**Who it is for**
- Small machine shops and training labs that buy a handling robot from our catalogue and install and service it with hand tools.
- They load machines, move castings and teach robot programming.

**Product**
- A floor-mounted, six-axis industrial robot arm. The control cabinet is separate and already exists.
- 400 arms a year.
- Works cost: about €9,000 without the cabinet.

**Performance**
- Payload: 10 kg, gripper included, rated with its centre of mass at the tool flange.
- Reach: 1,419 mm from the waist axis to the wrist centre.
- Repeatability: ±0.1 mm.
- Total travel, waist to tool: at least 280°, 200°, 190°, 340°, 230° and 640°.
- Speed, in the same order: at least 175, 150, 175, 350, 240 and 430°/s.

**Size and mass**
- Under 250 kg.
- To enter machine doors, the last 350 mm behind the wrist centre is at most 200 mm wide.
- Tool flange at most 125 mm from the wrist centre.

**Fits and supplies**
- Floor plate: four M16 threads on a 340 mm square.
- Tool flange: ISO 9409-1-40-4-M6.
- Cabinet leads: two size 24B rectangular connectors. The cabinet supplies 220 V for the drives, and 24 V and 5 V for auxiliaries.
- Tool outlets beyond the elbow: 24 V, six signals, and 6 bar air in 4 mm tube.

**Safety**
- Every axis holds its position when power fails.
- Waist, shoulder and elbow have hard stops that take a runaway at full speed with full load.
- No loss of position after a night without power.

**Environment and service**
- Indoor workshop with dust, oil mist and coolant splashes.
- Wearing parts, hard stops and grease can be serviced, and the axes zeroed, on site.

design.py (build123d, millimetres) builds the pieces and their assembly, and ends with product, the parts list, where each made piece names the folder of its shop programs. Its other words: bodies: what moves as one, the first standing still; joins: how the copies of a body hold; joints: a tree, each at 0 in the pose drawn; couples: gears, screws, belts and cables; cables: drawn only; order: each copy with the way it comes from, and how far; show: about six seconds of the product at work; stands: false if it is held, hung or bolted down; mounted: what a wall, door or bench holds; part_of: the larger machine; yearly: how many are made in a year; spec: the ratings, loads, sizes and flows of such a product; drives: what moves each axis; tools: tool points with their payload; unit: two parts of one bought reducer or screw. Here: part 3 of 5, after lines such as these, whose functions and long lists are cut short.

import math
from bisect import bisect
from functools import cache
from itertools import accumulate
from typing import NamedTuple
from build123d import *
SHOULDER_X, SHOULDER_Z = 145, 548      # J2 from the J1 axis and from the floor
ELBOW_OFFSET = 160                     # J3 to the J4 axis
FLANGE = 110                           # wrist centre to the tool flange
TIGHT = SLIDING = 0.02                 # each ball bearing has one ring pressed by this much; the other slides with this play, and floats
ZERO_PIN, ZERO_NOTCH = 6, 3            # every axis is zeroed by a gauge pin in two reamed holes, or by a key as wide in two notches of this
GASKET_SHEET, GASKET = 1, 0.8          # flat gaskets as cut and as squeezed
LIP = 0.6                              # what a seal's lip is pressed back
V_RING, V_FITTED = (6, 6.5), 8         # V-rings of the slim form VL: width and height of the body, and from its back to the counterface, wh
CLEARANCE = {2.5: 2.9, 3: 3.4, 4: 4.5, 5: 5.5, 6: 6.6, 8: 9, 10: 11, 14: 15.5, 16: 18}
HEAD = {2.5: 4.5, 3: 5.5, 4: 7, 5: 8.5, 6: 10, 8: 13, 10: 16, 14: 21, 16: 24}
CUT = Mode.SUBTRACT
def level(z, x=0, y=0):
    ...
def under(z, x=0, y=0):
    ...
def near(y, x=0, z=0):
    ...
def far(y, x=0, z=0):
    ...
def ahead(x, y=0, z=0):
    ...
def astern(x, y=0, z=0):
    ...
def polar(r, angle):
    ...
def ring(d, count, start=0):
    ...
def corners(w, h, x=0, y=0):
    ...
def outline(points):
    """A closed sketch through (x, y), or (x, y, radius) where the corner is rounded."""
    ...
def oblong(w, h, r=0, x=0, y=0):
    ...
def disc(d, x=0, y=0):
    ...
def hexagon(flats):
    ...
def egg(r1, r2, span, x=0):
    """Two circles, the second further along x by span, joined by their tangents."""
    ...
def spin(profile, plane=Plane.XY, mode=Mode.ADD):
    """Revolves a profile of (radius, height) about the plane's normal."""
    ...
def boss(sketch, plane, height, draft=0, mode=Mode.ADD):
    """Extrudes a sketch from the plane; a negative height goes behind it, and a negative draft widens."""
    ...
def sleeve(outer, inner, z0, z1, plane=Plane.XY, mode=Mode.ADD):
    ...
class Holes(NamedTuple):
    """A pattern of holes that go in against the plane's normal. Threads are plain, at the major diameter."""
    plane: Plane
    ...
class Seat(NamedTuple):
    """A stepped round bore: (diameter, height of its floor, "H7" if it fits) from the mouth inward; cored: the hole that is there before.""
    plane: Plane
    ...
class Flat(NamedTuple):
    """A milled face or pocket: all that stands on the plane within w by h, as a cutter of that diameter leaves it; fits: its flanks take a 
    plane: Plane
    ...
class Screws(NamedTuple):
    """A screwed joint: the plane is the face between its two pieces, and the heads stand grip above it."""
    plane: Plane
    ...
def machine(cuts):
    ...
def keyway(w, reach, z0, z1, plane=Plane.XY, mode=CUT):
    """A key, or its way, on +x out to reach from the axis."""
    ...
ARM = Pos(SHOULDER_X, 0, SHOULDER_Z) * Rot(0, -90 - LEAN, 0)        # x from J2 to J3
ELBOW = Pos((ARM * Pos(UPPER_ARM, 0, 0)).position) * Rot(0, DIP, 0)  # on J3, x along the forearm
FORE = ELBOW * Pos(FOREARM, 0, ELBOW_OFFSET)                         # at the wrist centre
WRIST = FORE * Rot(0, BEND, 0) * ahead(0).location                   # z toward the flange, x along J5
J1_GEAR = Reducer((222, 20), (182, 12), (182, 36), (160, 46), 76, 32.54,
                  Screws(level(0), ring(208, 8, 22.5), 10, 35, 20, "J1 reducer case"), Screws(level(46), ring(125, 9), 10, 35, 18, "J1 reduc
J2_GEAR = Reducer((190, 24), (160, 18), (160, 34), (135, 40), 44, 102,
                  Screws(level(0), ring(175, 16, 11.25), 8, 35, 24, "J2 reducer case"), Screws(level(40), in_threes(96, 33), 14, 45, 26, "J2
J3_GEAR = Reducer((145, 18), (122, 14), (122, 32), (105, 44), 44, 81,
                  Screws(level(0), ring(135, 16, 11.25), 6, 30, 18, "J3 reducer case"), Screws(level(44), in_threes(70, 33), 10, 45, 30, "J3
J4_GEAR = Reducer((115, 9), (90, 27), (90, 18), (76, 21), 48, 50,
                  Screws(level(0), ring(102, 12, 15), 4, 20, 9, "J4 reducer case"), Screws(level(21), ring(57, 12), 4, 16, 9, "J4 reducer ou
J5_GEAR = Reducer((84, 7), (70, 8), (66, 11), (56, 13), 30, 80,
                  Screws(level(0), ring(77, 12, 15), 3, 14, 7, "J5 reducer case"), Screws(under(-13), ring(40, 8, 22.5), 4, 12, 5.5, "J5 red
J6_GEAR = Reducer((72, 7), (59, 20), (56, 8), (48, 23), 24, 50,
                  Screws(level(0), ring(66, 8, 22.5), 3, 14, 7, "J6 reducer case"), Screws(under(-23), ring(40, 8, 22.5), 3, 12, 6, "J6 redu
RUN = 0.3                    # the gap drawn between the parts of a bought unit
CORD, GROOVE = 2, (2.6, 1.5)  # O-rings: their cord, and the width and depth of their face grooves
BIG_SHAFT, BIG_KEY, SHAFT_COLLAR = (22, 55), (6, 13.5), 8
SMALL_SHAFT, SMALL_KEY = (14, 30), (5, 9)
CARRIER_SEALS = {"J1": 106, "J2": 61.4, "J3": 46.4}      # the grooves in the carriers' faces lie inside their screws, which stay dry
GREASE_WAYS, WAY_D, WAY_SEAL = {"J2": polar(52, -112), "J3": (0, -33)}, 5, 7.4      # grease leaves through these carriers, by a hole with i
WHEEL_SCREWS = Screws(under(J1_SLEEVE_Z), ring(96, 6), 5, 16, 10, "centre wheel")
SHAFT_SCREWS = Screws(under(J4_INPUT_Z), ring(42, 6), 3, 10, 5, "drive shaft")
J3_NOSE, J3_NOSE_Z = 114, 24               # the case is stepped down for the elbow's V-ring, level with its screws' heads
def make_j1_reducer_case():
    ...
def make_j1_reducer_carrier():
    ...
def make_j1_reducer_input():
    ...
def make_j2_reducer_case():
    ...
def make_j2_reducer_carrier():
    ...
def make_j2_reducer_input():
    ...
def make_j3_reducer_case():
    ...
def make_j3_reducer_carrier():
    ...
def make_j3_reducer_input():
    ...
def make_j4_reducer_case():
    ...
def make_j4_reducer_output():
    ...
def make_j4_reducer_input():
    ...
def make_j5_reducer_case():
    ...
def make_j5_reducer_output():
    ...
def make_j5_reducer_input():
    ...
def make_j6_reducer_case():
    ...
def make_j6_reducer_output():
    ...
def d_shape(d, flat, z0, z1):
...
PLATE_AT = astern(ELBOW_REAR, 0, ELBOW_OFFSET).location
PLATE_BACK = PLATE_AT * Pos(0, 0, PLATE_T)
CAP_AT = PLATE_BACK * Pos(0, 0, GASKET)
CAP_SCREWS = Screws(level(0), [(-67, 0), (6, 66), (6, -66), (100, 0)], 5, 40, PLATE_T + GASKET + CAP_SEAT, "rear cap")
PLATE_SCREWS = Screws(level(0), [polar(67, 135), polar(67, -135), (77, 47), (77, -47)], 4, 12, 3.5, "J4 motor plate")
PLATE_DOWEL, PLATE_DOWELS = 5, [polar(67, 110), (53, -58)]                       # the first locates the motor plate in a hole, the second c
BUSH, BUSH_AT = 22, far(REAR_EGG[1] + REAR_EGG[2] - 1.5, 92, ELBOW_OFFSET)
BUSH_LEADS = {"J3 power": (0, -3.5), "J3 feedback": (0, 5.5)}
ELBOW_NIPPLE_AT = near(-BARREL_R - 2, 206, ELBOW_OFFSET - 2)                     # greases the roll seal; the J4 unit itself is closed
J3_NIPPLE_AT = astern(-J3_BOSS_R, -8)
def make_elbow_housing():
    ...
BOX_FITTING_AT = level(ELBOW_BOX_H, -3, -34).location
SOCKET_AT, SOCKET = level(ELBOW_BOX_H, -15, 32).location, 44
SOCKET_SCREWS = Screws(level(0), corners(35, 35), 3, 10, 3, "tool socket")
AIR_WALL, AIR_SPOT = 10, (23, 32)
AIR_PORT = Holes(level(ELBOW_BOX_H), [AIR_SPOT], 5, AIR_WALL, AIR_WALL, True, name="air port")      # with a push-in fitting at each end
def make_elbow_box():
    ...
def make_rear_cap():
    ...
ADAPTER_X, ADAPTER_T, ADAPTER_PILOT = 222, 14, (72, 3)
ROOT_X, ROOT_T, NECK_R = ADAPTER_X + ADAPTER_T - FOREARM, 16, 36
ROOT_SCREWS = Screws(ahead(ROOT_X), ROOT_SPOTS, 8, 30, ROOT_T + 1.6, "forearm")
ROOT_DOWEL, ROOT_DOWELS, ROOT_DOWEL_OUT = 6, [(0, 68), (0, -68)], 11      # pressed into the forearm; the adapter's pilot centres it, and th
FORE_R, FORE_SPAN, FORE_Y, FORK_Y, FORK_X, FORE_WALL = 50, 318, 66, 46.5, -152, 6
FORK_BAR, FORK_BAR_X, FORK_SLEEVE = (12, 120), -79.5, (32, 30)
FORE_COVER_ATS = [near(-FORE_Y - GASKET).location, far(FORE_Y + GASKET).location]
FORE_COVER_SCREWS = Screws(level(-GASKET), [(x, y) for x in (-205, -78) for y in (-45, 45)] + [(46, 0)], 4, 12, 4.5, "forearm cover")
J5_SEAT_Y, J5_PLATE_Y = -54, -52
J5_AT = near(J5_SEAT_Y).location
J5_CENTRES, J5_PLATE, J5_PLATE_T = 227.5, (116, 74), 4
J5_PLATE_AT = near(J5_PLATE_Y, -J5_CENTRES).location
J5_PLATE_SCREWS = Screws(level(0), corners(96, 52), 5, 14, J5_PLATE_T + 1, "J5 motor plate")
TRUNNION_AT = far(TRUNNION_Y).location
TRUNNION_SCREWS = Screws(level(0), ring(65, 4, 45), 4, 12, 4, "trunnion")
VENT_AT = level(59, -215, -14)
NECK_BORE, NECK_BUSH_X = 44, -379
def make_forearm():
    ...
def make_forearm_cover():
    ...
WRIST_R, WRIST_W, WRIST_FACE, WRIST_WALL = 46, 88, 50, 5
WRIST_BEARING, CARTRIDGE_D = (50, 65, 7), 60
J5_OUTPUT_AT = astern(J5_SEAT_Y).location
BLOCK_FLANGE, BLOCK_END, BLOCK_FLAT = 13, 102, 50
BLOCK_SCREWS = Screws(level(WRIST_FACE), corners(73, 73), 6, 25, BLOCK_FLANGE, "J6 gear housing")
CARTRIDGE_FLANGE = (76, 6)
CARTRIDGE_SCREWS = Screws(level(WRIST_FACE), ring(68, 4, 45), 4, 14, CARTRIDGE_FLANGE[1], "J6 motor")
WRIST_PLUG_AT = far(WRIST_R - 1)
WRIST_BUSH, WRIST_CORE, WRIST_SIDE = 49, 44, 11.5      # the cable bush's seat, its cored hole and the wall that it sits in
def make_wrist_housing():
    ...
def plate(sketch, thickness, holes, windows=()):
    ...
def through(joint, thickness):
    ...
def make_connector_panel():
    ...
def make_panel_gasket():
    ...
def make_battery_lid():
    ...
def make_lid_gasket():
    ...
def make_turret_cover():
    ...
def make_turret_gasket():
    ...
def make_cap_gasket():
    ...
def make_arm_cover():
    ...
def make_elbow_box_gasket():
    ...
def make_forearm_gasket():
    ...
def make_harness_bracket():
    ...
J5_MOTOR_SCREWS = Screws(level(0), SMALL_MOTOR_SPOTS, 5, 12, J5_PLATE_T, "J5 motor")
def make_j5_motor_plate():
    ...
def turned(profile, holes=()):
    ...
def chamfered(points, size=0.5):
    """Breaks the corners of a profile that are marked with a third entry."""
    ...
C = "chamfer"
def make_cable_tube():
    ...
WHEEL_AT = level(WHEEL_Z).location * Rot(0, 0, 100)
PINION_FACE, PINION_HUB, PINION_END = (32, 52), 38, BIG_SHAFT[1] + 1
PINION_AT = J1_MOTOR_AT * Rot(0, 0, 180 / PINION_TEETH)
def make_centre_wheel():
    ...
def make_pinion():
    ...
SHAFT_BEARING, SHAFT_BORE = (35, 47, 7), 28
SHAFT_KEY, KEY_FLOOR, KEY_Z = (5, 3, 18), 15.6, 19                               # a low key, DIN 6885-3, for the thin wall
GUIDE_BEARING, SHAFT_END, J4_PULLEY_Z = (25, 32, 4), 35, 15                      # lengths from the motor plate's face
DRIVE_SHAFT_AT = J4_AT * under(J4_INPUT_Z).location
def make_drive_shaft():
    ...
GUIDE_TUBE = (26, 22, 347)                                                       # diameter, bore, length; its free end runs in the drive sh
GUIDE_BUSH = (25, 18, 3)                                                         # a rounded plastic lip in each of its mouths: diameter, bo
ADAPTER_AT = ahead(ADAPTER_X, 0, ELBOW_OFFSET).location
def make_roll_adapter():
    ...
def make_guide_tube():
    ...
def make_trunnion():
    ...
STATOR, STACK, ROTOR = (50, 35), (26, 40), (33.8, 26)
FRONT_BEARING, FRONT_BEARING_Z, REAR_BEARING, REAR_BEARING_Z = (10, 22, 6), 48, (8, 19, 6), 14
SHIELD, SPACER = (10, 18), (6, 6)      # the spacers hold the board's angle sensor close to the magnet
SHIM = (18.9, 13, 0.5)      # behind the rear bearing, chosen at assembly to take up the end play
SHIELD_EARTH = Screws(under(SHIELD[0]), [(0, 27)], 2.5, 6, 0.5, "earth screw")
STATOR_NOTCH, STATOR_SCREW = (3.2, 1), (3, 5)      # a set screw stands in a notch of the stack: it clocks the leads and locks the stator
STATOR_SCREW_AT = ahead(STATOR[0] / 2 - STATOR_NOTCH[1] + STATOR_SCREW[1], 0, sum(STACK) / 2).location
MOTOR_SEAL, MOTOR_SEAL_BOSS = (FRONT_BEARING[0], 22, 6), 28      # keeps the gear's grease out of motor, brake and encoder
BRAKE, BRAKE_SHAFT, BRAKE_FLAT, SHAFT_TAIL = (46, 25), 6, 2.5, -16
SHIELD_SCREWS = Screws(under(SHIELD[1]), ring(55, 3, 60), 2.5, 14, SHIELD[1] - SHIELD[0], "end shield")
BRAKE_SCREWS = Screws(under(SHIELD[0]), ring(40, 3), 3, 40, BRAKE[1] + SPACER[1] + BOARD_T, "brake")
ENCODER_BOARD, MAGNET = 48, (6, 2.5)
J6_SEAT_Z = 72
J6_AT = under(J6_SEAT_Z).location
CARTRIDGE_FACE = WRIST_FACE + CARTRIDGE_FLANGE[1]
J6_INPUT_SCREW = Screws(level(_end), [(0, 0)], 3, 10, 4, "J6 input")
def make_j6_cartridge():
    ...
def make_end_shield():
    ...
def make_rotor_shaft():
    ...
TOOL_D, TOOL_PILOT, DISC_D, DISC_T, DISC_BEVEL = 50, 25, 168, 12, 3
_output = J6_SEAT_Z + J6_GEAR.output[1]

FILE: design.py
DISC_SCREWS = Screws(level(FLANGE), ring(40, 4, 45), 6, 16, 5, "tool disc")
TOOL_DOWEL = [(20, 0)]
J6_ZERO = (38, 0)      # in line with the dowel: through the disc, or a gauge in its place, into the gear housing
TOOL_FLANGE = chamfered([(0, _output - 3), (J6_GEAR.core / 2 + RUN - 0.01, _output - 3, C), (J6_GEAR.core / 2 + RUN - 0.01, _output), (TOOL_D / 2, _output, C),
                         (TOOL_D / 2, FLANGE, C), (0, FLANGE)])
TOOL_FLANGE_HOLES = [Seat(level(FLANGE), [(TOOL_PILOT + 0.02, -6.5, "H7")], top=0, name="pilot"),
                     J6_GEAR.output_screws.at(J6_AT).cleared(FLANGE - _output - J6_GEAR.output_screws.grip), DISC_SCREWS.tapped(FLANGE - _output),
                     Holes(level(FLANGE), TOOL_DOWEL, 6, FLANGE - _output, through=True, reamed=True, name="dowel")]
TOOL_DISC = chamfered([(0, FLANGE - 5), (TOOL_PILOT / 2, FLANGE - 5, C), (TOOL_PILOT / 2, FLANGE), (DISC_D / 2 - DISC_BEVEL, FLANGE), (DISC_D / 2, FLANGE + DISC_BEVEL),
                       (DISC_D / 2, FLANGE + DISC_T, C), (0, FLANGE + DISC_T)], 1.5)
TOOL_DISC_HOLES = [DISC_SCREWS.cleared(DISC_T - DISC_SCREWS.grip), Holes(level(FLANGE + DISC_T), TOOL_DOWEL, 6, DISC_T, through=True, reamed=True, name="dowel"),
                   zero_hole(level(FLANGE + DISC_T, *J6_ZERO), DISC_T, True)]


def make_tool_flange():
    return turned(TOOL_FLANGE, TOOL_FLANGE_HOLES)


def make_tool_disc():
    return turned(TOOL_DISC, TOOL_DISC_HOLES)


def make_stop_pin():
    return turned(WAIST_STOP.profile(), [WAIST_STOP.thread()])


def make_elbow_stop_pin():
    return turned(ELBOW_STOP.profile(), [ELBOW_STOP.thread()])


# ================================================================ milled pieces
FLANGE_SEAL, RETAINER_T, SCALLOP_R = (TOOL_D, 64, 6), 1, 8
_flat = WRIST_W / 2 - 5
RETAINER_SCREWS = Screws(level(BLOCK_END), corners(2 * _flat, 38) + corners(38, 2 * _flat), 3, 6, RETAINER_T, "seal retainer")
BLOCK_NIPPLE_AT = far(WRIST_W / 2, 0, CARTRIDGE_FACE + 1)
BLOCK_OUTLET_AT = near(-WRIST_W / 2, 0, CARTRIDGE_FACE + 1)      # its plug is taken out while the gear is greased
CARTRIDGE_SEAT, CORNER_SEAT = 11, 2.75      # the seat's depth, and the chamfer at its mouth that presses the O-ring on cartridge and wrist housing at once

BLOCK_CUTS = [
    Seat(under(WRIST_FACE), [(CARTRIDGE_FLANGE[0] + 0.04, -CARTRIDGE_SEAT, "H7")], top=0, name="cartridge seat", lead_in=CORNER_SEAT),
    Seat(under(0), [(J6_GEAR.flange[0] + 0.4, -J6_SEAT_Z), (J6_GEAR.back[0] + 0.02, -J6_SEAT_Z - J6_GEAR.back[1] - 1, "H7")], top=-WRIST_FACE - CARTRIDGE_SEAT, name="reducer seat"),
    J6_GEAR.case_screws.at(J6_AT).tapped(),
    Seat(level(BLOCK_END), [(FLANGE_SEAL[1], -FLANGE_SEAL[2], "H7"), (TOOL_D + 4, -10)], top=0, name="seal seat"),
    BLOCK_SCREWS.cleared(),
    RETAINER_SCREWS.tapped(),
    zero_hole(level(BLOCK_END, *J6_ZERO), 8),
    port(BLOCK_NIPPLE_AT, 6.5),
    port(BLOCK_OUTLET_AT, 6.5),
]


def block_plan():
    """The J6 gear housing above its flange: a square with its corners cut back for the screws."""
    w, flat = WRIST_W / 2, BLOCK_FLAT / 2
    corner = [(w, flat, 2), (flat, flat, SCALLOP_R), (flat, w, 2)]
    return outline([(a * x, b * y, r) for a, b in ((1, 1), (-1, 1), (-1, -1), (1, -1)) for x, y, r in corner[::a * b]])


def make_j6_gear_housing():
    with BuildPart() as block:
        boss(oblong(WRIST_W, WRIST_W, 3), level(WRIST_FACE), BLOCK_FLANGE)
        boss(block_plan(), level(WRIST_FACE + BLOCK_FLANGE), BLOCK_END - WRIST_FACE - BLOCK_FLANGE)
        machine(BLOCK_CUTS)
    return block.part


def make_seal_retainer():
    return plate(block_plan(), RETAINER_T, [through(RETAINER_SCREWS, RETAINER_T)], [disc(TOOL_D + 4), disc(ZERO_PIN + 1, *J6_ZERO)])


J4_CENTRES = 54.4        # a belt of 47 teeth on pulleys of 20 and 30 runs inside the motor's screws, so that a key reaches all four with the belt taut
J4_TRAVEL = 4            # the travel in the slots that slacken and tension it
J4_MOTOR_SCREWS = Screws(level(0, J4_CENTRES), SMALL_MOTOR_SPOTS, 5, 16, PLATE_T + 1, "J4 motor")
HAIRPIN_R, HAIRPIN_ANGLE, HAIRPIN_Z = 22, 150, 42      # the wrist's lines turn in the rear cap: radius, direction, and where the turn begins
PLATE_CABLE_HOLE, PLATE_BUSH = polar(2 * HAIRPIN_R, HAIRPIN_ANGLE), 26
J4_PLATE_CUTS = [
    Seat(level(PLATE_T), [(SHAFT_BEARING[1] + SLIDING, -PLATE_T - 0.5, "H7")], top=0, name="bearing seat"),
    Seat(level(PLATE_T, *PLATE_CABLE_HOLE), [(PLATE_BUSH, -PLATE_T - 0.5)], top=0, name="cable way"),
    Flat(level(-0.5, J4_CENTRES), SMALL_PILOT + 0.4 + J4_TRAVEL, SMALL_PILOT + 0.4, SMALL_PILOT + 0.4, PLATE_T + 0.5, "slot for the motor's pilot"),
    *(Flat(level(-0.5, J4_CENTRES + x, y), CLEARANCE[5] + J4_TRAVEL, CLEARANCE[5], CLEARANCE[5], PLATE_T + 0.5, "slot for a motor screw") for x, y in SMALL_MOTOR_SPOTS),
    through(CAP_SCREWS, PLATE_T),
    PLATE_SCREWS.cleared(PLATE_T - PLATE_SCREWS.grip),
    Holes(level(PLATE_T), PLATE_DOWELS[:1], PLATE_DOWEL, PLATE_T, through=True, reamed=True, name="dowel"),
    dowel_slot(level(PLATE_T), PLATE_DOWELS[1], PLATE_DOWELS[0], PLATE_DOWEL, PLATE_T + 0.5),
]


def make_j4_motor_plate():
    return plate(egg(*REAR_EGG), PLATE_T, J4_PLATE_CUTS)


DOG_CUTS = [*(Seat(level(0, *spot), [(DOG_BUSH[0] - TIGHT, -DOG_BUSH[2] / 2, "H7")], top=0, name="dowel bush") for spot in DOG_SCREWS.spots),
            DOG_SCREWS._replace(plane=level(-DOG_BUSH[2] / 2)).tapped(DOG[2] - DOG_BUSH[2] / 2)]


def make_stop_dog():
    with BuildPart() as dog:
        boss(oblong(*DOG[:2], 2), Plane.XY, -DOG[2])
        machine(DOG_CUTS)
    return dog.part


# ================================================================ circuit boards, bare
def make_battery_board():
    pegs = Holes(level(BOARD_T), [(a + x, b + y) for a, b in CELLS for x, y in CELL_PEGS], 2.64, BOARD_T, through=True)
    return plate(oblong(*BATTERY_BOARD), BOARD_T, [Holes(level(BOARD_T), BOARD_SCREWS.spots, 3.2, BOARD_T, through=True), pegs])


def make_encoder_board():
    return plate(disc(ENCODER_BOARD), BOARD_T, [Holes(level(BOARD_T), BRAKE_SCREWS.spots, 3.2, BOARD_T, through=True)])


# ================================================================ other bought parts
@cache
def make_ring(outer, inner, height):
    with BuildPart() as washer:
        sleeve(outer, inner, 0, height)
    return washer.part


def raceway(bearing, play=0):
    """A bearing's balls are drawn as a rib of its inner ring, in a groove of its outer one"""
    bore, outside, width = bearing
    land, crest, side = (0.68 * bore + 0.32 * outside) / 2 + play, (0.3 * bore + 0.7 * outside) / 2 + play, width / 4 - play
    return [(land, 0), (land, side), (crest, side), (crest, width - side), (land, width - side), (land, width)]


def make_inner_ring(bearing):
    return turned([(bearing[0] / 2, 0), *raceway(bearing), (bearing[0] / 2, bearing[2])])


def make_outer_ring(bearing):
    return turned([(bearing[1] / 2, 0), *raceway(bearing, 0.05), (bearing[1] / 2, bearing[2])])


def make_lip_seal(seal):
    shaft, outside, width = (seal[0] / 2, seal[1] / 2, seal[2])
    return turned([(outside, 0), (outside, width), (outside - 1.5, width), (outside - 1.5, 1.5), (shaft + 2.5, 1.5), (shaft + 2, width - 1), (shaft - LIP, width - 2), (shaft + 1, 0)])


@cache
def make_o_ring(groove):
    """Lies in a face groove of that inner diameter, whose mouth is on z = 0."""
    with BuildPart() as o_ring:
        with Locations((0, 0, GROOVE[1] / 2)):
            Torus((groove + GROOVE[0]) / 2, CORD / 2)
    return o_ring.part


def make_cartridge_o_ring():
    """Lies in the corner between the wrist's face, on z = 0, and the cartridge's flange, in the middle of its triangular seat."""
    inset = CORNER_SEAT * (1 - math.sqrt(0.5))
    with BuildPart() as o_ring:
        with Locations((0, 0, inset)):
            Torus(CARTRIDGE_FLANGE[0] / 2 + inset, CORD / 2)
    return o_ring.part


def make_v_ring(shaft):
    """Stretched on its shaft, with its back on z = 0 and its lip pressed against the counterface."""
    (width, height), r = V_RING, shaft / 2
    return turned([(r - LIP / 2, 0), (r + height, 0), (r + height, width - 2.5), (r + 1.5, width - 1), (r + height + 0.5, V_FITTED - LIP), (r + height, V_FITTED + LIP), (r - LIP / 2, width)])


def make_roll_seal():
    bore, lip = J4_GEAR.flange[0] / 2 + 1, ADAPTER_X - BARREL_END + LIP
    return turned([(bore - 2.5, -2), (bore, -2), (bore, 0), (BARREL_R - 1, 0), (BARREL_R - 1, lip), (BARREL_R - 4, lip), (bore, 1.5), (bore - 2.5, 1.5)])


BELT_PITCH, BELT_W, PULLEY_W, PULLEY_HUB = 5, 9, 14, 6


class Pulley(NamedTuple):
    """Each belt has flanges on its motor's pulley only. A hub keeps the set screw out from under the belt."""
    teeth: int
    bore: float
    flanged: bool
    tip: float               # where the set screw bears, on the shaft or on its key
    hub: float = 0           # its diameter

    @property
    def screw_z(self):
        return -PULLEY_HUB / 2 if self.hub else PULLEY_W / 2

    def thread(self):
        r = self.hub / 2 or pulley_radius(self.teeth)
        return Holes(astern(-r, 0, self.screw_z), [(0, 0)], 4, r - self.bore / 2 + 1, r - self.bore / 2 + 1, True)


J4_PULLEYS = [Pulley(20, SMALL_SHAFT[0], True, SMALL_SHAFT[0] / 2, 26), Pulley(30, SHAFT_BEARING[0], False, KEY_FLOOR + SHAFT_KEY[1], 46)]
J5_PULLEYS = [Pulley(24, SMALL_SHAFT[0], flanged, SMALL_SHAFT[0] / 2) for flanged in (True, False)]


def pulley_radius(teeth):
    return round(teeth * BELT_PITCH / (2 * math.pi) - 0.57, 2)


def make_pulley(size):
    r, low = pulley_radius(size.teeth), -PULLEY_HUB * bool(size.hub)
    with BuildPart() as pulley:
        sleeve(2 * r, size.bore + 0.02, 0, PULLEY_W)
        with BuildSketch(level(0)):
            with PolarLocations(r - 0.6, size.teeth, 180 / size.teeth):
                Circle(1.5)
        extrude(amount=PULLEY_W, mode=CUT)
        if size.flanged:
            for z in (0, PULLEY_W - 1.5):
                sleeve(2 * r + 6, 2 * r - 6, z, z + 1.5)
        if size.hub:
            sleeve(size.hub, size.bore + 0.02, low, 0)
        if size.bore == SMALL_SHAFT[0]:
            keyway(SMALL_KEY[0] + 0.02, SMALL_KEY[1] + 0.3, low, PULLEY_W)
        else:
            keyway(SHAFT_KEY[0] + 0.02, size.tip + 0.2, low, PULLEY_W, Plane.XY.rotated((0, 0, 180)))
        machine([size.thread()])
    return pulley.part


def make_shaft_key():
    with BuildPart() as key:
        boss(oblong(SHAFT_KEY[0], SHAFT_KEY[2], SHAFT_KEY[0] / 2), Plane.XY, SHAFT_KEY[1])
    return key.part


def make_belt(first, second, centres):
    a, b = pulley_radius(first.teeth), pulley_radius(second.teeth)
    with BuildPart() as belt:
        boss(egg(a + 1.75, b + 1.75, centres), level((PULLEY_W - BELT_W) / 2), BELT_W)
        boss(egg(a, b, centres), Plane.XY, PULLEY_W, mode=CUT)
    return belt.part


def make_stator():
    with BuildPart() as stator:
        sleeve(*STATOR, *STACK)
        sleeve(STATOR[0] - 4.4, STATOR[1] + 1, STACK[0] - 4, STACK[1] + 4)
        boss(oblong(2 * STATOR_NOTCH[1], STATOR_NOTCH[0], x=STATOR[0] / 2), level(STACK[0]), STACK[1] - STACK[0], mode=CUT)
    return stator.part


def make_brake():
    with BuildPart() as brake:
        sleeve(BRAKE[0], 13, SHIELD[0] - BRAKE[1], SHIELD[0])
        sleeve(34, 0, SHIELD[0] - 4.2, SHIELD[0], mode=CUT)
        machine([BRAKE_SCREWS._replace(grip=BRAKE[1]).cleared()])
    return brake.part


def make_brake_disc():
    with BuildPart() as brake_disc:
        sleeve(33, 0, SHIELD[0] - 4.1, SHIELD[0] - 0.1)
        sleeve(12, 0, SHIELD[0] - 9, SHIELD[0] - 1)
        add(d_shape(BRAKE_SHAFT, BRAKE_FLAT, 0, SHIELD[0]), mode=CUT)
    return brake_disc.part


LATCH_PIN = (36, 44)


def make_connector_housing(code):
    """Size 24B bulkhead housing with its insert, and the ledges that the hood's latches catch under."""
    with BuildPart() as housing:
        boss(oblong(45, 140, 4), Plane.XY, HOOD_SCREWS.grip)
        boss(oblong(43, 120, 4), Plane.XY, 28)
        boss(oblong(44, 112), level(24), 4)
        boss(oblong(33, 104, 2), Plane.XY, -14)
        for spot in CODING[code]:
            boss(disc(3, *spot), level(28), 8)
        machine([HOOD_SCREWS.cleared()])
    return housing.part


def make_connector_hood(code):
    with BuildPart() as hood:
        boss(outline([(-60, 28), (60, 28), (60, 52), (46, 110, 4), (-46, 110, 4), (-60, 52)]), ahead(-21.5), 43)
        fillet(hood.edges().filter_by(lambda e: abs(e.center().X) > 21 and e.center().Z > 29), 2)
        for side in (-1, 1):
            sleeve(5, 0, -24.5, 24.5, ahead(0, side * LATCH_PIN[0], LATCH_PIN[1]))
        for spot in CODING[code]:
            boss(disc(3.4, *spot), level(28), 9, mode=CUT)
    return hood.part


def make_connector_latch():
    """One of a hood's two latches: a sprung stirrup on its pins, with a barb on each leg."""
    with BuildPart() as latch:
        for side in (-1, 1):
            boss(outline([(24, 18, 3), (60, 14, 3), (63, 30), (63, 38, 2), (42, 52, 6), (28, 51, 6)]), ahead(side * 22), side * 1.2)
            boss(outline([(side * 22.5, 19), (side * 22, 19), (side * 21.5, 23), (side * 21.5, 24), (side * 22.5, 24)]), near(52), 22)
        boss(oblong(45, 3, y=61.5), level(29), 8)
        sleeve(5, 0, -30, 30, ahead(0, *LATCH_PIN), CUT)
    return latch.part


def make_conduit_fitting():
    with BuildPart() as fitting:
        boss(oblong(FITTING[0], FITTING[0], 7), Plane.XY, FITTING[1])
        chamfer(fitting.faces().sort_by(Axis.Z)[-1].edges(), 1)
        sleeve(CONDUIT + 0.5, 0, 0, FITTING[1], mode=CUT)
        machine([FITTING_SCREWS.cleared(FITTING[1] - FITTING_SCREWS.grip)])
    return fitting.part


def make_conduit_holder():
    with BuildPart() as holder:
        boss(oblong(50, 36, 3, 0, 18), ahead(-8), 16)
        sleeve(CONDUIT + 0.5, 0, -8, 8, ahead(0, 0, HOLDER_AXIS), CUT)
        machine([HOLDER_SCREW.cleared(12)])
    return holder.part


def make_cable_bush(hole, leads=()):
    """Split rubber, a little larger than its hole; it seals and grips each of its leads."""
    plug, lip = hole / 2 + 0.3, hole / 2 + 3
    with BuildPart() as bush:
        spin([(0, -7), (plug - 0.8, -7), (plug, -6), (plug, 0), (lip, 0), (lip, 3, 1), (0, 3)])
        for line in leads:
            boss(disc(LINE_D[line], *leads[line]), level(-7), 10, mode=CUT)
    return bush.part


def make_insert(hole, length, leads, collar=()):
    """A split rubber insert that fills its hole and grips each lead; collar: the diameter and length of a nose that takes a cable tie."""
    plug = hole / 2 + 0.3
    with BuildPart() as insert:
        spin(chamfered([(0, 0), (plug, 0, C), (plug, length, C), (0, length)]))
        if collar:
            boss(disc(collar[0]), level(length), collar[1])
        for line, spot in leads.items():
            boss(disc(LINE_D[line], *spot), level(0), length + sum(collar[1:]), mode=CUT)
    return insert.part


def make_harness_clamp():
    """A split rubber insert in the bracket; it grips each line, and the loop after it takes the waist's turn."""
    with BuildPart() as clamp:
        plug = CLAMP_D / 2 + 0.6
        spin([(0, -4), (plug + 3, -4), (plug + 3, 0), (plug, 0), (plug, 18), (plug - 1.5, 20), (0, 20)])
        for d, spot, _ in HARNESS.values():
            boss(disc(d, *spot), level(-4), 24, mode=CUT)
    return clamp.part


@cache
def make_tube_bush(size, tube):
    (outside, bore, height), plug = size, tube / 2 + 0.02
    return turned([(bore / 2 + 1, -10), (plug - 0.5, -10), (plug, -9), (plug, 0), (outside / 2, 0), (outside / 2, height, 0.15 * height), (bore / 2, height, 0.65 * height), (bore / 2, -7)])


def make_sleeve(pin, outside, length):
    return make_ring(outside, pin - 0.4, length)


def make_tool_socket():
    with BuildPart() as socket:
        boss(oblong(SOCKET, SOCKET, 4), Plane.XY, SOCKET_SCREWS.grip)
        spin([(0, -20), (14.5, -20), (14.5, 0), (16, 0), (16, 14), (0, 14)])
        machine([SOCKET_SCREWS.cleared()])
    return socket.part


def make_socket_cap():
    """Fluted, with a stud for its lanyard."""
    with BuildPart() as cap:
        spin([(15.6, 6.5), (21, 6.5), (21, 18, 3), (2, 18), (2, 20), (4, 20), (4, 22, 1), (0, 22), (0, 14), (15.6, 14)])
        with BuildSketch(level(6.5)):
            with PolarLocations(23.6, 12, 15):
                Circle(3.5)
        extrude(amount=12, mode=CUT)
    return cap.part


@cache
def make_buffer(size, grip, screw):
    d, height = size
    bore, head = CLEARANCE[screw] / 2, HEAD[screw] / 2 + 0.5
    return turned([(bore, 0), (d / 2, 0), (d / 2, height, 2), (head, height), (head, grip), (bore, grip)])


PORT_THREAD, AIR_THREAD = 5.5, 4


@cache
def make_plug(thread, length, flats, height):
    with BuildPart() as screw_plug:
        sleeve(thread, 0, -length, 0)
        boss(hexagon(flats), Plane.XY, height)
    return screw_plug.part


def make_outlet_plug():
    """Its taper is left out"""
    with BuildPart() as taper_plug:
        sleeve(OUTLET_PLUG[0], 0, -OUTLET_PLUG[1], 0)
        boss(hexagon(6), Plane.XY, -5, mode=CUT)
    return taper_plug.part


@cache
def make_grease_nipple():
    with BuildPart() as nipple:
        add(make_plug(PORT.d, PORT_THREAD, 7, 3))
        spin([(0, 3), (2.2, 3), (2.2, 5.5), (3.25, 6.5), (3.25, 9), (2, 10), (0, 10)])
        sleeve(2, 0, -PORT_THREAD, 10, mode=CUT)
    return nipple.part


def make_flush_nipple():
    with BuildPart() as nipple:
        add(make_plug(PORT.d, PORT_THREAD, 8, 3))
        spin([(0, -PORT_THREAD), (1, -PORT_THREAD), (1, 1.5), (2.8, 3), (0, 3)], mode=CUT)
    return nipple.part


@cache
def make_air_fitting(thread, length, flats, height):
    """Push-in, for 4 mm tube; a bulkhead union takes a tube at its threaded end too."""
    with BuildPart() as fitting:
        add(make_plug(thread, length, flats, 4))
        sleeve(9.8, 0, 4, height)
        sleeve(2.5, 0, -length, height, mode=CUT)
        sleeve(4, 0, 1.7, height, mode=CUT)
        if thread == AIR_UNION:
            sleeve(4, 0, -length, -1.7, mode=CUT)
    return fitting.part


@cache
def make_nut(thread, flats, height):
    with BuildPart() as nut:
        boss(hexagon(flats), Plane.XY, height)
        spin([(0, 0), (flats / 2, 0), (flats * 0.6, 0.06 * flats), (flats * 0.6, height - 0.06 * flats), (flats / 2, height), (0, height)], mode=Mode.INTERSECT)
        sleeve(thread, 0, 0, height, mode=CUT)
    return nut.part


@cache
def make_screw(size, length, kind="ISO4762"):
    key = {2.5: 2, 3: 2.5, 4: 3, 5: 4, 6: 5, 8: 6, 10: 8, 14: 12, 16: 14}[size]
    r, head, tip = size / 2, HEAD[size] / 2, round(0.08 * size, 2)
    shank = [(0, -length), (r - tip, -length), (r, tip - length), (r, 0)]
    top, crown = {"ISO4762": (size, [(head, 0), (head, 0.9 * size), (head - 0.1 * size, size)]),
                  "ISO7380": (0.55 * size, [(0.95 * size, 0), (0.95 * size, 0.1 * size), (0.7 * size, 0.4 * size), (0.45 * size, 0.55 * size)]),
                  "ISO4026": (0, [])}[kind]
    with BuildPart() as screw:
        spin(shank + crown + [(0, top)])
        with BuildSketch(level(top)):
            RegularPolygon((key if kind == "ISO4762" else 0.6 * size) / 2, 6, major_radius=False)
        extrude(amount=-(0.55 if kind == "ISO4762" else 0.33) * size, mode=CUT)
    return screw.part


# ================================================================ where the pieces lie
BASE = Location()
BATTERY_BOARD_AT = LID_AT * BOARD_SCREWS.plane.location
WHEEL_BEARING_AT, TUBE_SEAL_AT = level(GEAR_ROOM_TOP).location, under(GEAR_ROOM_TOP + 12 + TUBE_SEAL[2]).location
J2_INPUT_AT, J3_INPUT_AT = J2_AT * Rot(0, 0, MOTOR_TURN), ELBOW * J3_AT * Rot(0, 0, MOTOR_TURN)
J2_CARRIER_AT, J3_CARRIER_AT = ARM * ARM_CARRIER_2, ARM * ARM_CARRIER_3
J4_MOTOR_AT = ELBOW * PLATE_AT * Pos(J4_CENTRES, 0, 0) * Rot(0, 0, -90)
J5_PULLEY_Z = 14
J4_PULLEY_ATS = [J4_MOTOR_AT * Pos(0, 0, J4_PULLEY_Z), ELBOW * PLATE_AT * Pos(0, 0, J4_PULLEY_Z)]
J5_MOTOR_AT = FORE * J5_PLATE_AT * Rot(0, 0, 180)
J5_PULLEY_ATS = [J5_MOTOR_AT * Pos(0, 0, J5_PULLEY_Z), FORE * J5_AT * Pos(0, 0, J5_PULLEY_Z + J5_SEAT_Y - J5_PLATE_Y)]
BOX_AT = ELBOW * ELBOW_BOX_AT
FITTING_ATS = [TURRET_FITTING_AT, BOX_AT * BOX_FITTING_AT]
PLATE_BUSH_AT = ELBOW * PLATE_BACK * Pos(*PLATE_CABLE_HOLE) * Rot(0, 0, HAIRPIN_ANGLE)
GUIDE_TUBE_AT = ELBOW * ADAPTER_AT * Pos(0, 0, ADAPTER_T + ADAPTER_PILOT[1] - GUIDE_TUBE[2])
GUIDE_BUSH_ATS = [GUIDE_TUBE_AT * under(0).location, GUIDE_TUBE_AT * level(GUIDE_TUBE[2]).location]
TUBE_BUSH_ATS = [under(DECK_UNDER - TUBE_FLANGE[1]).location, level(TUBE_TOP).location]
# Split inserts grip the lines at both ends of the conduits, in the J4 motor plate, in the forearm's neck and in the wrist, so that no plug is pulled or twisted
CONDUIT_LEADS = {line: spot for line, (_, _, spot) in HARNESS.items() if spot}
ELBOW_LEADS = {line: spot for line, spot in CONDUIT_LEADS.items() if line != "earth"}
CONDUIT_BUSH_T, NECK_BUSH_T, WRIST_BUSH_T, WRIST_COLLAR = 7, 16, 4, (20, 6)
CONDUIT_BUSH_ATS = [FITTING_ATS[0] * Pos(0, 0, -CONDUIT_BUSH_T), FITTING_ATS[1] * Rot(180, 0, 0)]
PLATE_LEADS = {line: spot for line, (_, spot) in WRIST_LINES.items()}
WRIST_LEADS, J6_PAIR_Z = {"J6 power": (3.5, 0), "J6 feedback": (-3.5, 0)}, -6
NECK_BUSH_AT = FORE * ahead(NECK_BUSH_X).location
NECK_LEADS = {"J5 power": (4, 6), "J5 feedback": (-4, 6), **{line: (0, J6_PAIR_Z + x) for line, (x, _) in WRIST_LEADS.items()}}
WRIST_BUSH_X = WRIST_W / 2 - WRIST_BEARING[2] - 1 - WRIST_BUSH_T
FORK_SLEEVE_ATS = [FORE * side(y, FORK_BAR_X).location for side, y in ((near, 1.5 + FORK_SLEEVE[1] - FORK_Y), (far, FORK_Y - 1.5 - FORK_SLEEVE[1]))]
ENCODER_AT = WRIST * Pos(0, 0, SHIELD[0] - BRAKE_SCREWS.grip) * Rot(0, 0, -120)
SET_SCREW = 6
SET_SCREW_ATS = [place * astern(-size.tip - SET_SCREW, 0, size.screw_z).location for place, size in zip(J4_PULLEY_ATS + J5_PULLEY_ATS, J4_PULLEYS + J5_PULLEYS)]
GUIDE_BEARING_AT = ELBOW * PLATE_AT * Pos(0, 0, SHAFT_END - GUIDE_BEARING[2])
NIPPLE_ATS = [J2_NIPPLE_AT.location, ELBOW * ELBOW_NIPPLE_AT.location, J1_NIPPLE_AT.location, ELBOW * J3_NIPPLE_AT.location]
PLUG_ATS = [*(ARM * plane.location for plane in ARM_PLUG_ATS), FORE * VENT_AT.location, WRIST * BLOCK_OUTLET_AT.location]
STUD_INSIDE = PANEL_AT * under(0, *tuple(EARTH_STUD.plane.origin)[:2]).location
EARTH_ATS = [PANEL_AT * EARTH_STUD.plane.location, STUD_INSIDE, BASE_EARTH_AT, ARM * ARM_EARTH_AT, *(STUD_INSIDE * Pos(0, 0, k * EARTH_SCREW.grip) for k in (1, 2))]
UNION, SQUEEZED = (AIR_UNION, 20, 14, 11), Pos(0, 0, -(GASKET + GASKET_SHEET) / 2)
END_SCREW = Screws(level(BIG_SHAFT[1]), [(0, 0)], 6, 20, 10)

# Each screwed joint: its body, its pattern, the frames that it is in, and the kind of screw
# All screws are set with a medium threadlocker, and the J6 cartridge's with sealant under their heads; those of the reducers are class 12.9, and in aluminium they are tightened as class 8.8
SCREWED = {
    "Anchor screw": ("base", ANCHORS, [BASE]),
    "J1 carrier screw": ("base", J1_GEAR.output_screws, [J1_AT]),
    "Tube screw": ("base", TUBE_SCREWS, [TUBE_AT]),
    "Bracket screw": ("base", BRACKET_SCREWS, [BRACKET_AT]),
    "Panel screw": ("base", PANEL_SCREWS, [PANEL_AT]),
    "Connector screw": ("base", HOOD_SCREWS, [PANEL_AT * place for place in HOOD_ATS]),
    "Board screw": ("base", BOARD_SCREWS, [LID_AT]),
    "Earth stud": ("base", EARTH_STUD, [PANEL_AT]),
    "Base earth screw": ("base", EARTH_SCREW, [BASE_EARTH_AT]),
    "Lid screw": ("base", LID_SCREWS, [LID_AT], "ISO7380"),
    "J1 case screw": ("turret", J1_GEAR.case_screws, [J1_AT]),
    "J1 motor screw": ("turret", BIG_MOTOR_SCREWS, [J1_MOTOR_AT]),
    "Wheel screw": ("J1 input", WHEEL_SCREWS, [J1_AT]),
    "Pinion screw": ("J1 motor", END_SCREW._replace(length=16, grip=PINION_END + 2 - BIG_SHAFT[1]), [PINION_AT]),
    "Dog screw": ("turret", DOG_SCREWS, [DOG_AT]),
    "Buffer screw": ("turret", PAD_SCREW, BUFFER_ATS),
    "Turret cover screw": ("turret", TURRET_COVER_SCREWS, [TURRET_COVER_AT]),
    "Turret fitting screw": ("turret", FITTING_SCREWS, FITTING_ATS[:1]),
    "J2 case screw": ("turret", J2_GEAR.case_screws, [J2_AT]),
    "J2 motor screw": ("turret", BIG_MOTOR_SCREWS, [J2_MOTOR_AT]),
    "J2 input screw": ("J2 motor", END_SCREW, [J2_MOTOR_AT]),
    "J2 carrier screw": ("upper arm", J2_GEAR.output_screws, [J2_CARRIER_AT]),
    "J3 carrier screw": ("upper arm", J3_GEAR.output_screws, [J3_CARRIER_AT]),
    "Holder screw": ("upper arm", HOLDER_SCREW, [ARM * place for place in HOLDER_ATS]),
    "Arm earth screw": ("upper arm", EARTH_SCREW, [ARM * ARM_EARTH_AT]),
    "Arm cover screw": ("upper arm", ARM_COVER_SCREWS, [ARM * ARM_COVER_AT]),
    "J3 case screw": ("elbow", J3_GEAR.case_screws, [ELBOW * J3_AT]),
    "J3 motor screw": ("elbow", BIG_MOTOR_SCREWS, [ELBOW * J3_MOTOR_AT]),
    "J3 input screw": ("J3 motor", END_SCREW, [ELBOW * J3_MOTOR_AT]),
    "J4 case screw": ("elbow", J4_GEAR.case_screws, [ELBOW * J4_AT]),
    "Shaft screw": ("J4 input", SHAFT_SCREWS, [ELBOW * J4_AT]),
    "J4 motor screw": ("elbow", J4_MOTOR_SCREWS, [ELBOW * PLATE_AT]),
    "J4 plate screw": ("elbow", PLATE_SCREWS, [ELBOW * PLATE_AT]),
    "Cap screw": ("elbow", CAP_SCREWS, [ELBOW * PLATE_AT]),
    "Box screw": ("elbow", ELBOW_BOX_SCREWS, [BOX_AT]),
    "Elbow fitting screw": ("elbow", FITTING_SCREWS, FITTING_ATS[1:]),
    "Socket screw": ("elbow", SOCKET_SCREWS, [BOX_AT * SOCKET_AT]),
    "J4 output screw": ("forearm", J4_GEAR.output_screws, [ELBOW * J4_AT]),
    "Forearm screw": ("forearm", ROOT_SCREWS, [FORE]),

    "J5 case screw": ("forearm", J5_GEAR.case_screws, [FORE * J5_AT]),
    "J5 motor screw": ("forearm", J5_MOTOR_SCREWS, [FORE * J5_PLATE_AT]),
    "J5 plate screw": ("forearm", J5_PLATE_SCREWS, [FORE * J5_PLATE_AT]),
    "Trunnion screw": ("forearm", TRUNNION_SCREWS, [FORE * TRUNNION_AT]),
    "Forearm cover screw": ("forearm", FORE_COVER_SCREWS, [FORE * place for place in FORE_COVER_ATS]),
    "J5 output screw": ("wrist", J5_GEAR.output_screws, [WRIST * J5_OUTPUT_AT]),
    "Shield screw": ("wrist", SHIELD_SCREWS, [WRIST]),
    "Wrist earth screw": ("wrist", SHIELD_EARTH, [WRIST]),
    "Brake screw": ("wrist", BRAKE_SCREWS, [WRIST]),
    "Cartridge screw": ("wrist", CARTRIDGE_SCREWS, [WRIST]),
    "J6 case screw": ("wrist", J6_GEAR.case_screws, [WRIST * J6_AT]),
    "Gear housing screw": ("wrist", BLOCK_SCREWS, [WRIST]),
    "Retainer screw": ("wrist", RETAINER_SCREWS, [WRIST], "ISO7380"),
    "J6 input screw": ("J6 motor", J6_INPUT_SCREW, [WRIST]),
    "Flange screw": ("flange", J6_GEAR.output_screws, [WRIST * J6_AT]),
    "Disc screw": ("flange", DISC_SCREWS, [WRIST]),
}


def beneath(name, depth=0):
    """The places of a joint's screw heads, or of what lies that deep under them."""
    _, joint, frames, *_ = SCREWED[name]
    return [frame * place for frame in frames for place in joint.places(joint.grip - depth)]


def screws(name):
    _, joint, _, *kind = SCREWED[name]
    return [place * make_screw(joint.size, joint.length, *kind) for place in beneath(name)]


def face_ring(gear, axis):
    return Pos(0, 0, gear.output[1] - GROOVE[1]) * make_o_ring(CARRIER_SEALS[axis])


def port_ring(gear, axis):
    return Pos(*GREASE_WAYS[axis], gear.output[1] - GROOVE[1]) * make_o_ring(WAY_SEAL)


MOTOR_RING = Pos(0, 0, -GROOVE[1])

if __name__ == "__main__":
    assembly = Compound(children=[
        BASE * make_base(),  # Base-1
        *[place * make_ring(30, 17, 3) for place in beneath("Anchor screw", 3)],  # Anchor washer
        GALLERY_AT.location * make_outlet_plug(),  # Outlet plug-1
        TUBE_AT * make_cable_tube(),  # Cable tube-1
        TUBE_AT * make_o_ring(TUBE_D),  # Tube O-ring-1
        *[place * make_tube_bush(TUBE_BUSH, TUBE_BORE) for place in TUBE_BUSH_ATS],  # Tube bush
        BRACKET_AT * make_harness_bracket(),  # Harness bracket-1
        CLAMP_AT * make_harness_clamp(),  # Harness clamp-1
        PANEL_AT * SQUEEZED * make_panel_gasket(),  # Panel gasket-1
        PANEL_AT * make_connector_panel(),  # Connector panel-1
        PANEL_AT * HOOD_ATS[0] * make_connector_housing("power"),  # Connector housing-1
        PANEL_AT * HOOD_ATS[1] * make_connector_housing("feedback"),  # Feedback housing-1
        PANEL_AT * HOOD_ATS[0] * make_connector_hood("power"),  # Connector hood-1
        PANEL_AT * HOOD_ATS[1] * make_connector_hood("feedback"),  # Feedback hood-1
        *[PANEL_AT * HOOD_ATS[0] * Rot(0, 0, turn) * make_connector_latch() for turn in (0, 180)],  # Connector latch
        *[PANEL_AT * HOOD_ATS[1] * Rot(0, 0, turn) * make_connector_latch() for turn in (0, 180)],  # Feedback latch
        PANEL_AT * Pos(*AIR_INLET, PANEL_T) * make_air_fitting(*UNION),  # Air union-1
        PANEL_AT * under(0, *AIR_INLET).location * make_nut(AIR_UNION, 18, 6),  # Union nut-1
        *[place * make_ring(12, 6.4, EARTH_SCREW.grip) for place in EARTH_ATS],  # Earth tag
        STUD_INSIDE * Pos(0, 0, 3 * EARTH_SCREW.grip) * make_nut(6, 10, 5.2),  # Earth nut-1
        *[place * make_ring(STANDOFF[0], 3, STANDOFF[1]) for place in beneath("Board screw", BOARD_T + STANDOFF[1])],  # Board standoff
        BATTERY_BOARD_AT * make_battery_board(),  # Battery board-1
        LID_AT * make_battery_lid(),  # Battery lid-1
        LID_AT * SQUEEZED * make_lid_gasket(),  # Lid gasket-1
        BASE_STOP_AT * make_stop_pin(),  # Stop pin-1
        BASE_STOP_AT * make_sleeve(WAIST_STOP.d, WAIST_STOP.sleeve, WAIST_STOP.height),  # Stop sleeve-1
        J1_AT * make_j1_reducer_case(),  # J1 reducer case-1
        J1_AT * make_j1_reducer_carrier(),  # J1 reducer carrier-1
        J1_AT * make_j1_reducer_input(),  # J1 reducer input-1
        J1_AT * make_o_ring(J1_GEAR.back[0]),  # J1 case O-ring-1
        J1_AT * face_ring(J1_GEAR, "J1"),  # J1 carrier O-ring-1
        WHEEL_AT * make_centre_wheel(),  # Centre wheel-1
        WHEEL_BEARING_AT * make_inner_ring(WHEEL_BEARING),  # Wheel bearing inner-1
        WHEEL_BEARING_AT * make_outer_ring(WHEEL_BEARING),  # Wheel bearing outer-1
        TUBE_SEAL_AT * make_lip_seal(TUBE_SEAL),  # Tube seal-1
        BASE * make_turret(),  # Turret-1
        *[place * make_main_servo() for place in (J1_MOTOR_AT, J2_MOTOR_AT)],  # Main servo
        *[place * make_main_servo_rotor() for place in (PINION_AT, J2_MOTOR_AT)],  # Main servo rotor
        *[place * MOTOR_RING * make_o_ring(BIG_PILOT) for place in (J1_MOTOR_AT, J2_MOTOR_AT, ELBOW * J3_MOTOR_AT)],  # Motor O-ring
        PINION_AT * make_pinion(),  # Pinion-1
        PINION_AT * Pos(0, 0, PINION_END) * make_ring(30, 6.4, 2),  # Pinion washer-1
        MOTOR_CABLE_AT.location * make_cable_bush(MOTOR_BUSH, MOTOR_LEADS),  # Motor cable bush-1
        DOG_AT * make_stop_dog(),  # Stop dog-1
        *[DOG_AT * Pos(*spot, -DOG_BUSH[2] / 2) * make_ring(*DOG_BUSH) for spot in DOG_SCREWS.spots],  # Dog bush
        *[place * make_buffer(PAD_BUFFER, PAD_SCREW.grip, PAD_SCREW.size) for place in BUFFER_ATS],  # Shoulder buffer
        TURRET_COVER_AT * make_turret_cover(),  # Turret cover-1
        TURRET_COVER_AT * SQUEEZED * make_turret_gasket(),  # Turret gasket-1
        *[place * make_conduit_fitting() for place in FITTING_ATS],  # Conduit fitting
        CONDUIT_BUSH_ATS[0] * make_insert(CONDUIT, CONDUIT_BUSH_T, CONDUIT_LEADS),  # Turret conduit bush-1
        CONDUIT_BUSH_ATS[1] * make_insert(CONDUIT, CONDUIT_BUSH_T, ELBOW_LEADS),  # Elbow conduit bush-1
        *[place * make_grease_nipple() for place in NIPPLE_ATS],  # Grease nipple
        J2_AT * make_j2_reducer_case(),  # J2 reducer case-1
        J2_CARRIER_AT * make_j2_reducer_carrier(),  # J2 reducer carrier-1
        J2_INPUT_AT * make_j2_reducer_input(),  # J2 reducer input-1
        J2_AT * make_o_ring(J2_GEAR.back[0]),  # J2 case O-ring-1
        J2_CARRIER_AT * face_ring(J2_GEAR, "J2"),  # J2 carrier O-ring-1
        *[place * port_ring(gear, axis) for place, gear, axis in ((J2_CARRIER_AT, J2_GEAR, "J2"), (J3_CARRIER_AT, J3_GEAR, "J3"))],  # Port O-ring
        near(J2_SEAL_Y, SHOULDER_X, SHOULDER_Z).location * make_v_ring(J2_GEAR.flange[0]),  # Shoulder seal-1
        ARM * make_upper_arm(),  # Upper arm-1
        *[place * make_ring(24, 14.5, 2) for place in beneath("J2 carrier screw", 2)],  # Lock washer
        *[place * make_plug(PORT.d, PORT_THREAD, 10, 4) for place in PLUG_ATS],  # Screw plug
        *[ARM * place * make_conduit_holder() for place in HOLDER_ATS],  # Conduit holder
        ARM * ARM_COVER_AT * make_arm_cover(),  # Arm cover-1
        ELBOW * make_elbow_housing(),  # Elbow housing-1
        ELBOW * ELBOW_PIN_AT * make_elbow_stop_pin(),  # Elbow stop pin-1
        ELBOW * ELBOW_PIN_AT * make_sleeve(ELBOW_STOP.d, ELBOW_STOP.sleeve, ELBOW_STOP.height),  # Elbow stop sleeve-1
        ELBOW * J3_AT * make_j3_reducer_case(),  # J3 reducer case-1
        J3_CARRIER_AT * make_j3_reducer_carrier(),  # J3 reducer carrier-1
        J3_INPUT_AT * make_j3_reducer_input(),  # J3 reducer input-1
        ELBOW * J3_AT * make_o_ring(J3_GEAR.back[0]),  # J3 case O-ring-1
        J3_CARRIER_AT * face_ring(J3_GEAR, "J3"),  # J3 carrier O-ring-1
        ELBOW * J3_AT * Pos(0, 0, J3_NOSE_Z) * make_v_ring(J3_NOSE),  # Elbow seal-1
        ELBOW * J3_MOTOR_AT * make_j3_servo(),  # J3 servo-1
        ELBOW * J3_MOTOR_AT * make_j3_servo_rotor(),  # J3 servo rotor-1
        ELBOW * BUSH_AT.location * make_cable_bush(BUSH, BUSH_LEADS),  # Cable bush-1
        PLATE_BUSH_AT * make_cable_bush(PLATE_BUSH, PLATE_LEADS),  # Plate grommet-1
        ELBOW * INSPECTION_AT.location * make_cable_bush(INSPECTION_HOLE),  # Blanking plug-1
        ELBOW * J4_AT * make_j4_reducer_case(),  # J4 reducer case-1
        ELBOW * J4_AT * make_j4_reducer_output(),  # J4 reducer output-1
        ELBOW * J4_AT * make_j4_reducer_input(),  # J4 reducer input-1
        ELBOW * DRIVE_SHAFT_AT * make_drive_shaft(),  # Drive shaft-1
        ELBOW * PLATE_AT * astern(-KEY_FLOOR, 0, KEY_Z).location * make_shaft_key(),  # Shaft key-1
        *[ELBOW * PLATE_AT * Pos(*spot, -8) * make_ring(PLATE_DOWEL, 0, 16) for spot in PLATE_DOWELS],  # Plate dowel
        ELBOW * PLATE_AT * make_j4_motor_plate(),  # J4 motor plate-1
        ELBOW * PLATE_BACK * Pos(0, 0, -SHAFT_BEARING[2]) * make_inner_ring(SHAFT_BEARING),  # Shaft bearing inner-1
        ELBOW * PLATE_BACK * Pos(0, 0, -SHAFT_BEARING[2]) * make_outer_ring(SHAFT_BEARING),  # Shaft bearing outer-1
        J4_MOTOR_AT * make_j4_servo(),  # J4 servo-1
        J4_MOTOR_AT * make_j4_servo_rotor(),  # J4 servo rotor-1
        *[place * make_ring(10, 5.3, 1) for name in ("J4 motor screw", "J5 plate screw") for place in beneath(name, 1)],  # Slot washer
        J4_PULLEY_ATS[0] * make_pulley(J4_PULLEYS[0]),  # J4 motor pulley-1
        ELBOW * PLATE_BACK * make_ring(SHAFT_BEARING[0] + 3.6, SHAFT_BEARING[0] + 0.1, J4_PULLEY_Z - PULLEY_HUB - PLATE_T),  # Pulley spacer-1
        J4_PULLEY_ATS[1] * make_pulley(J4_PULLEYS[1]),  # J4 shaft pulley-1
        J4_PULLEY_ATS[1] * make_belt(*J4_PULLEYS[::-1], J4_CENTRES),  # J4 belt-1
        *[place * make_screw(4, SET_SCREW, "ISO4026") for place in SET_SCREW_ATS],  # Set screw
        ELBOW * CAP_AT * SQUEEZED * make_cap_gasket(),  # Cap gasket-1
        ELBOW * CAP_AT * make_rear_cap(),  # Rear cap-1
        BOX_AT * SQUEEZED * make_elbow_box_gasket(),  # Elbow box gasket-1
        BOX_AT * make_elbow_box(),  # Elbow box-1
        BOX_AT * SOCKET_AT * make_tool_socket(),  # Tool socket-1
        BOX_AT * SOCKET_AT * make_socket_cap(),  # Socket cap-1
        *[BOX_AT * side.location * make_air_fitting(AIR_PORT.d, AIR_THREAD, 10, 16.7) for side in (under(ELBOW_BOX_H - AIR_WALL, *AIR_SPOT), level(ELBOW_BOX_H, *AIR_SPOT))],  # Air fitting
        ELBOW * ahead(BARREL_END, 0, ELBOW_OFFSET).location * make_roll_seal(),  # Roll seal-1
        ELBOW * ADAPTER_AT * make_roll_adapter(),  # Roll adapter-1
        GUIDE_TUBE_AT * make_guide_tube(),  # Guide tube-1
        *[place * make_tube_bush(GUIDE_BUSH, GUIDE_TUBE[1]) for place in GUIDE_BUSH_ATS],  # Guide bush
        GUIDE_BEARING_AT * make_inner_ring(GUIDE_BEARING),  # Guide bearing inner-1
        GUIDE_BEARING_AT * make_outer_ring(GUIDE_BEARING),  # Guide bearing outer-1
        *[FORE * ahead(ROOT_X - ROOT_DOWEL_OUT).location * Pos(*spot) * make_ring(ROOT_DOWEL, 0, 24) for spot in ROOT_DOWELS],  # Forearm dowel
        FORE * make_forearm(),  # Forearm-1
        NECK_BUSH_AT * make_insert(NECK_BORE, NECK_BUSH_T, NECK_LEADS),  # Neck bush-1
        FORE * near(FORK_BAR[1] / 2, FORK_BAR_X).location * make_ring(FORK_BAR[0], 0, FORK_BAR[1]),  # Stop bar-1
        *[place * make_sleeve(FORK_BAR[0], *FORK_SLEEVE) for place in FORK_SLEEVE_ATS],  # Wrist stop sleeve
        *[place * make_ring(16, 8.4, 1.6) for place in beneath("Forearm screw", 1.6)],  # Forearm washer
        FORE * J5_AT * make_j5_reducer_case(),  # J5 reducer case-1
        WRIST * J5_OUTPUT_AT * make_j5_reducer_output(),  # J5 reducer output-1
        FORE * J5_AT * make_j5_reducer_input(),  # J5 reducer input-1
        FORE * J5_PLATE_AT * make_j5_motor_plate(),  # J5 motor plate-1
        J5_MOTOR_AT * make_j5_servo(),  # J5 servo-1
        J5_MOTOR_AT * make_j5_servo_rotor(),  # J5 servo rotor-1
        J5_PULLEY_ATS[0] * make_pulley(J5_PULLEYS[0]),  # J5 pulley-1
        J5_PULLEY_ATS[1] * make_pulley(J5_PULLEYS[1]),  # J5 gear pulley-1
        J5_PULLEY_ATS[1] * Rot(0, 0, 180) * make_belt(*J5_PULLEYS[::-1], J5_CENTRES),  # J5 belt-1
        FORE * TRUNNION_AT * make_trunnion(),  # Trunnion-1
        *[FORE * place * SQUEEZED * make_forearm_gasket() for place in FORE_COVER_ATS],  # Forearm gasket
        *[FORE * place * make_forearm_cover() for place in FORE_COVER_ATS],  # Forearm cover
        WRIST * make_wrist_housing(),  # Wrist housing-1
        WRIST * WRIST_PLUG_AT.location * make_screw(PORT.d, PORT.d, "ISO7380"),  # Wrist plug-1
        WRIST * ahead(WRIST_BUSH_X).location * make_insert(WRIST_BUSH, WRIST_BUSH_T, WRIST_LEADS, WRIST_COLLAR),  # Wrist bush-1
        WRIST * astern(WRIST_W / 2).location * make_inner_ring(WRIST_BEARING),  # Wrist bearing inner-1
        WRIST * astern(WRIST_W / 2).location * make_outer_ring(WRIST_BEARING),  # Wrist bearing outer-1
        WRIST * make_j6_cartridge(),  # J6 cartridge-1
        WRIST * Pos(0, 0, CARTRIDGE_FACE) * make_lip_seal(MOTOR_SEAL),  # Motor shaft seal-1
        WRIST * Pos(0, 0, WRIST_FACE) * make_cartridge_o_ring(),  # Cartridge O-ring-1
        WRIST * make_stator(),  # J6 stator-1
        WRIST * STATOR_SCREW_AT * make_screw(*STATOR_SCREW, "ISO4026"),  # Stator screw-1
        WRIST * Pos(0, 0, STACK[0]) * make_ring(*ROTOR, STACK[1] - STACK[0]),  # J6 rotor-1
        WRIST * make_rotor_shaft(),  # Rotor shaft-1
        WRIST * Pos(0, 0, FRONT_BEARING_Z) * make_inner_ring(FRONT_BEARING),  # Front bearing inner-1
        WRIST * Pos(0, 0, FRONT_BEARING_Z) * make_outer_ring(FRONT_BEARING),  # Front bearing outer-1
        WRIST * Pos(0, 0, REAR_BEARING_Z) * make_inner_ring(REAR_BEARING),  # Rear bearing inner-1
        WRIST * Pos(0, 0, REAR_BEARING_Z) * make_outer_ring(REAR_BEARING),  # Rear bearing outer-1
        WRIST * make_end_shield(),  # End shield-1
        WRIST * Pos(0, 0, REAR_BEARING_Z - SHIM[2]) * make_ring(*SHIM),  # Bearing shim-1
        *[place * make_ring(5, 2.7, SHIELD_EARTH.grip) for place in beneath("Wrist earth screw", SHIELD_EARTH.grip)],  # Wrist earth tag
        WRIST * make_brake(),  # J6 brake-1
        WRIST * make_brake_disc(),  # J6 brake disc-1
        WRIST * Pos(0, 0, SHAFT_TAIL - MAGNET[1]) * make_ring(MAGNET[0], 0, MAGNET[1]),  # Encoder magnet-1
        *[place * make_ring(SPACER[0], 3.2, SPACER[1]) for place in beneath("Brake screw", SPACER[1] + BOARD_T)],  # Encoder spacer
        ENCODER_AT * make_encoder_board(),  # Encoder board-1
        WRIST * make_j6_gear_housing(),  # J6 gear housing-1
        WRIST * BLOCK_NIPPLE_AT.location * make_flush_nipple(),  # Flush nipple-1
        WRIST * J6_AT * make_j6_reducer_case(),  # J6 reducer case-1
        WRIST * J6_AT * make_j6_reducer_output(),  # J6 reducer output-1
        WRIST * J6_AT * make_j6_reducer_input(),  # J6 reducer input-1
        WRIST * under(BLOCK_END).location * make_lip_seal(FLANGE_SEAL),  # Flange seal-1
        WRIST * Pos(0, 0, BLOCK_END) * make_seal_retainer(),  # Seal retainer-1
        WRIST * make_tool_flange(),  # Tool flange-1
        WRIST * Pos(*TOOL_DOWEL[0], FLANGE - 7) * make_ring(6, 0, 14),  # Tool dowel-1
        WRIST * make_tool_disc(),  # Tool disc-1
        *screws("Anchor screw"),  # Anchor screw
        *screws("J1 carrier screw"),  # J1 carrier screw
        *screws("Tube screw"),  # Tube screw
        *screws("Bracket screw"),  # Bracket screw
        *screws("Panel screw"),  # Panel screw
        *screws("Connector screw"),  # Connector screw
        *screws("Board screw"),  # Board screw
        *screws("Earth stud"),  # Earth stud
        *screws("Base earth screw"),  # Base earth screw
        *screws("Lid screw"),  # Lid screw
        *screws("J1 case screw"),  # J1 case screw
        *screws("J1 motor screw"),  # J1 motor screw
        *screws("Wheel screw"),  # Wheel screw
        *screws("Pinion screw"),  # Pinion screw
        *screws("Dog screw"),  # Dog screw
        *screws("Buffer screw"),  # Buffer screw
        *screws("Turret cover screw"),  # Turret cover screw
        *screws("Turret fitting screw"),  # Turret fitting screw
        *screws("J2 case screw"),  # J2 case screw
        *screws("J2 motor screw"),  # J2 motor screw
        *screws("J2 input screw"),  # J2 input screw
        *screws("J2 carrier screw"),  # J2 carrier screw
        *screws("J3 carrier screw"),  # J3 carrier screw
        *screws("Holder screw"),  # Holder screw
        *screws("Arm earth screw"),  # Arm earth screw
        *screws("Arm cover screw"),  # Arm cover screw
        *screws("J3 case screw"),  # J3 case screw
        *screws("J3 motor screw"),  # J3 motor screw
        *screws("J3 input screw"),  # J3 input screw
        *screws("J4 case screw"),  # J4 case screw
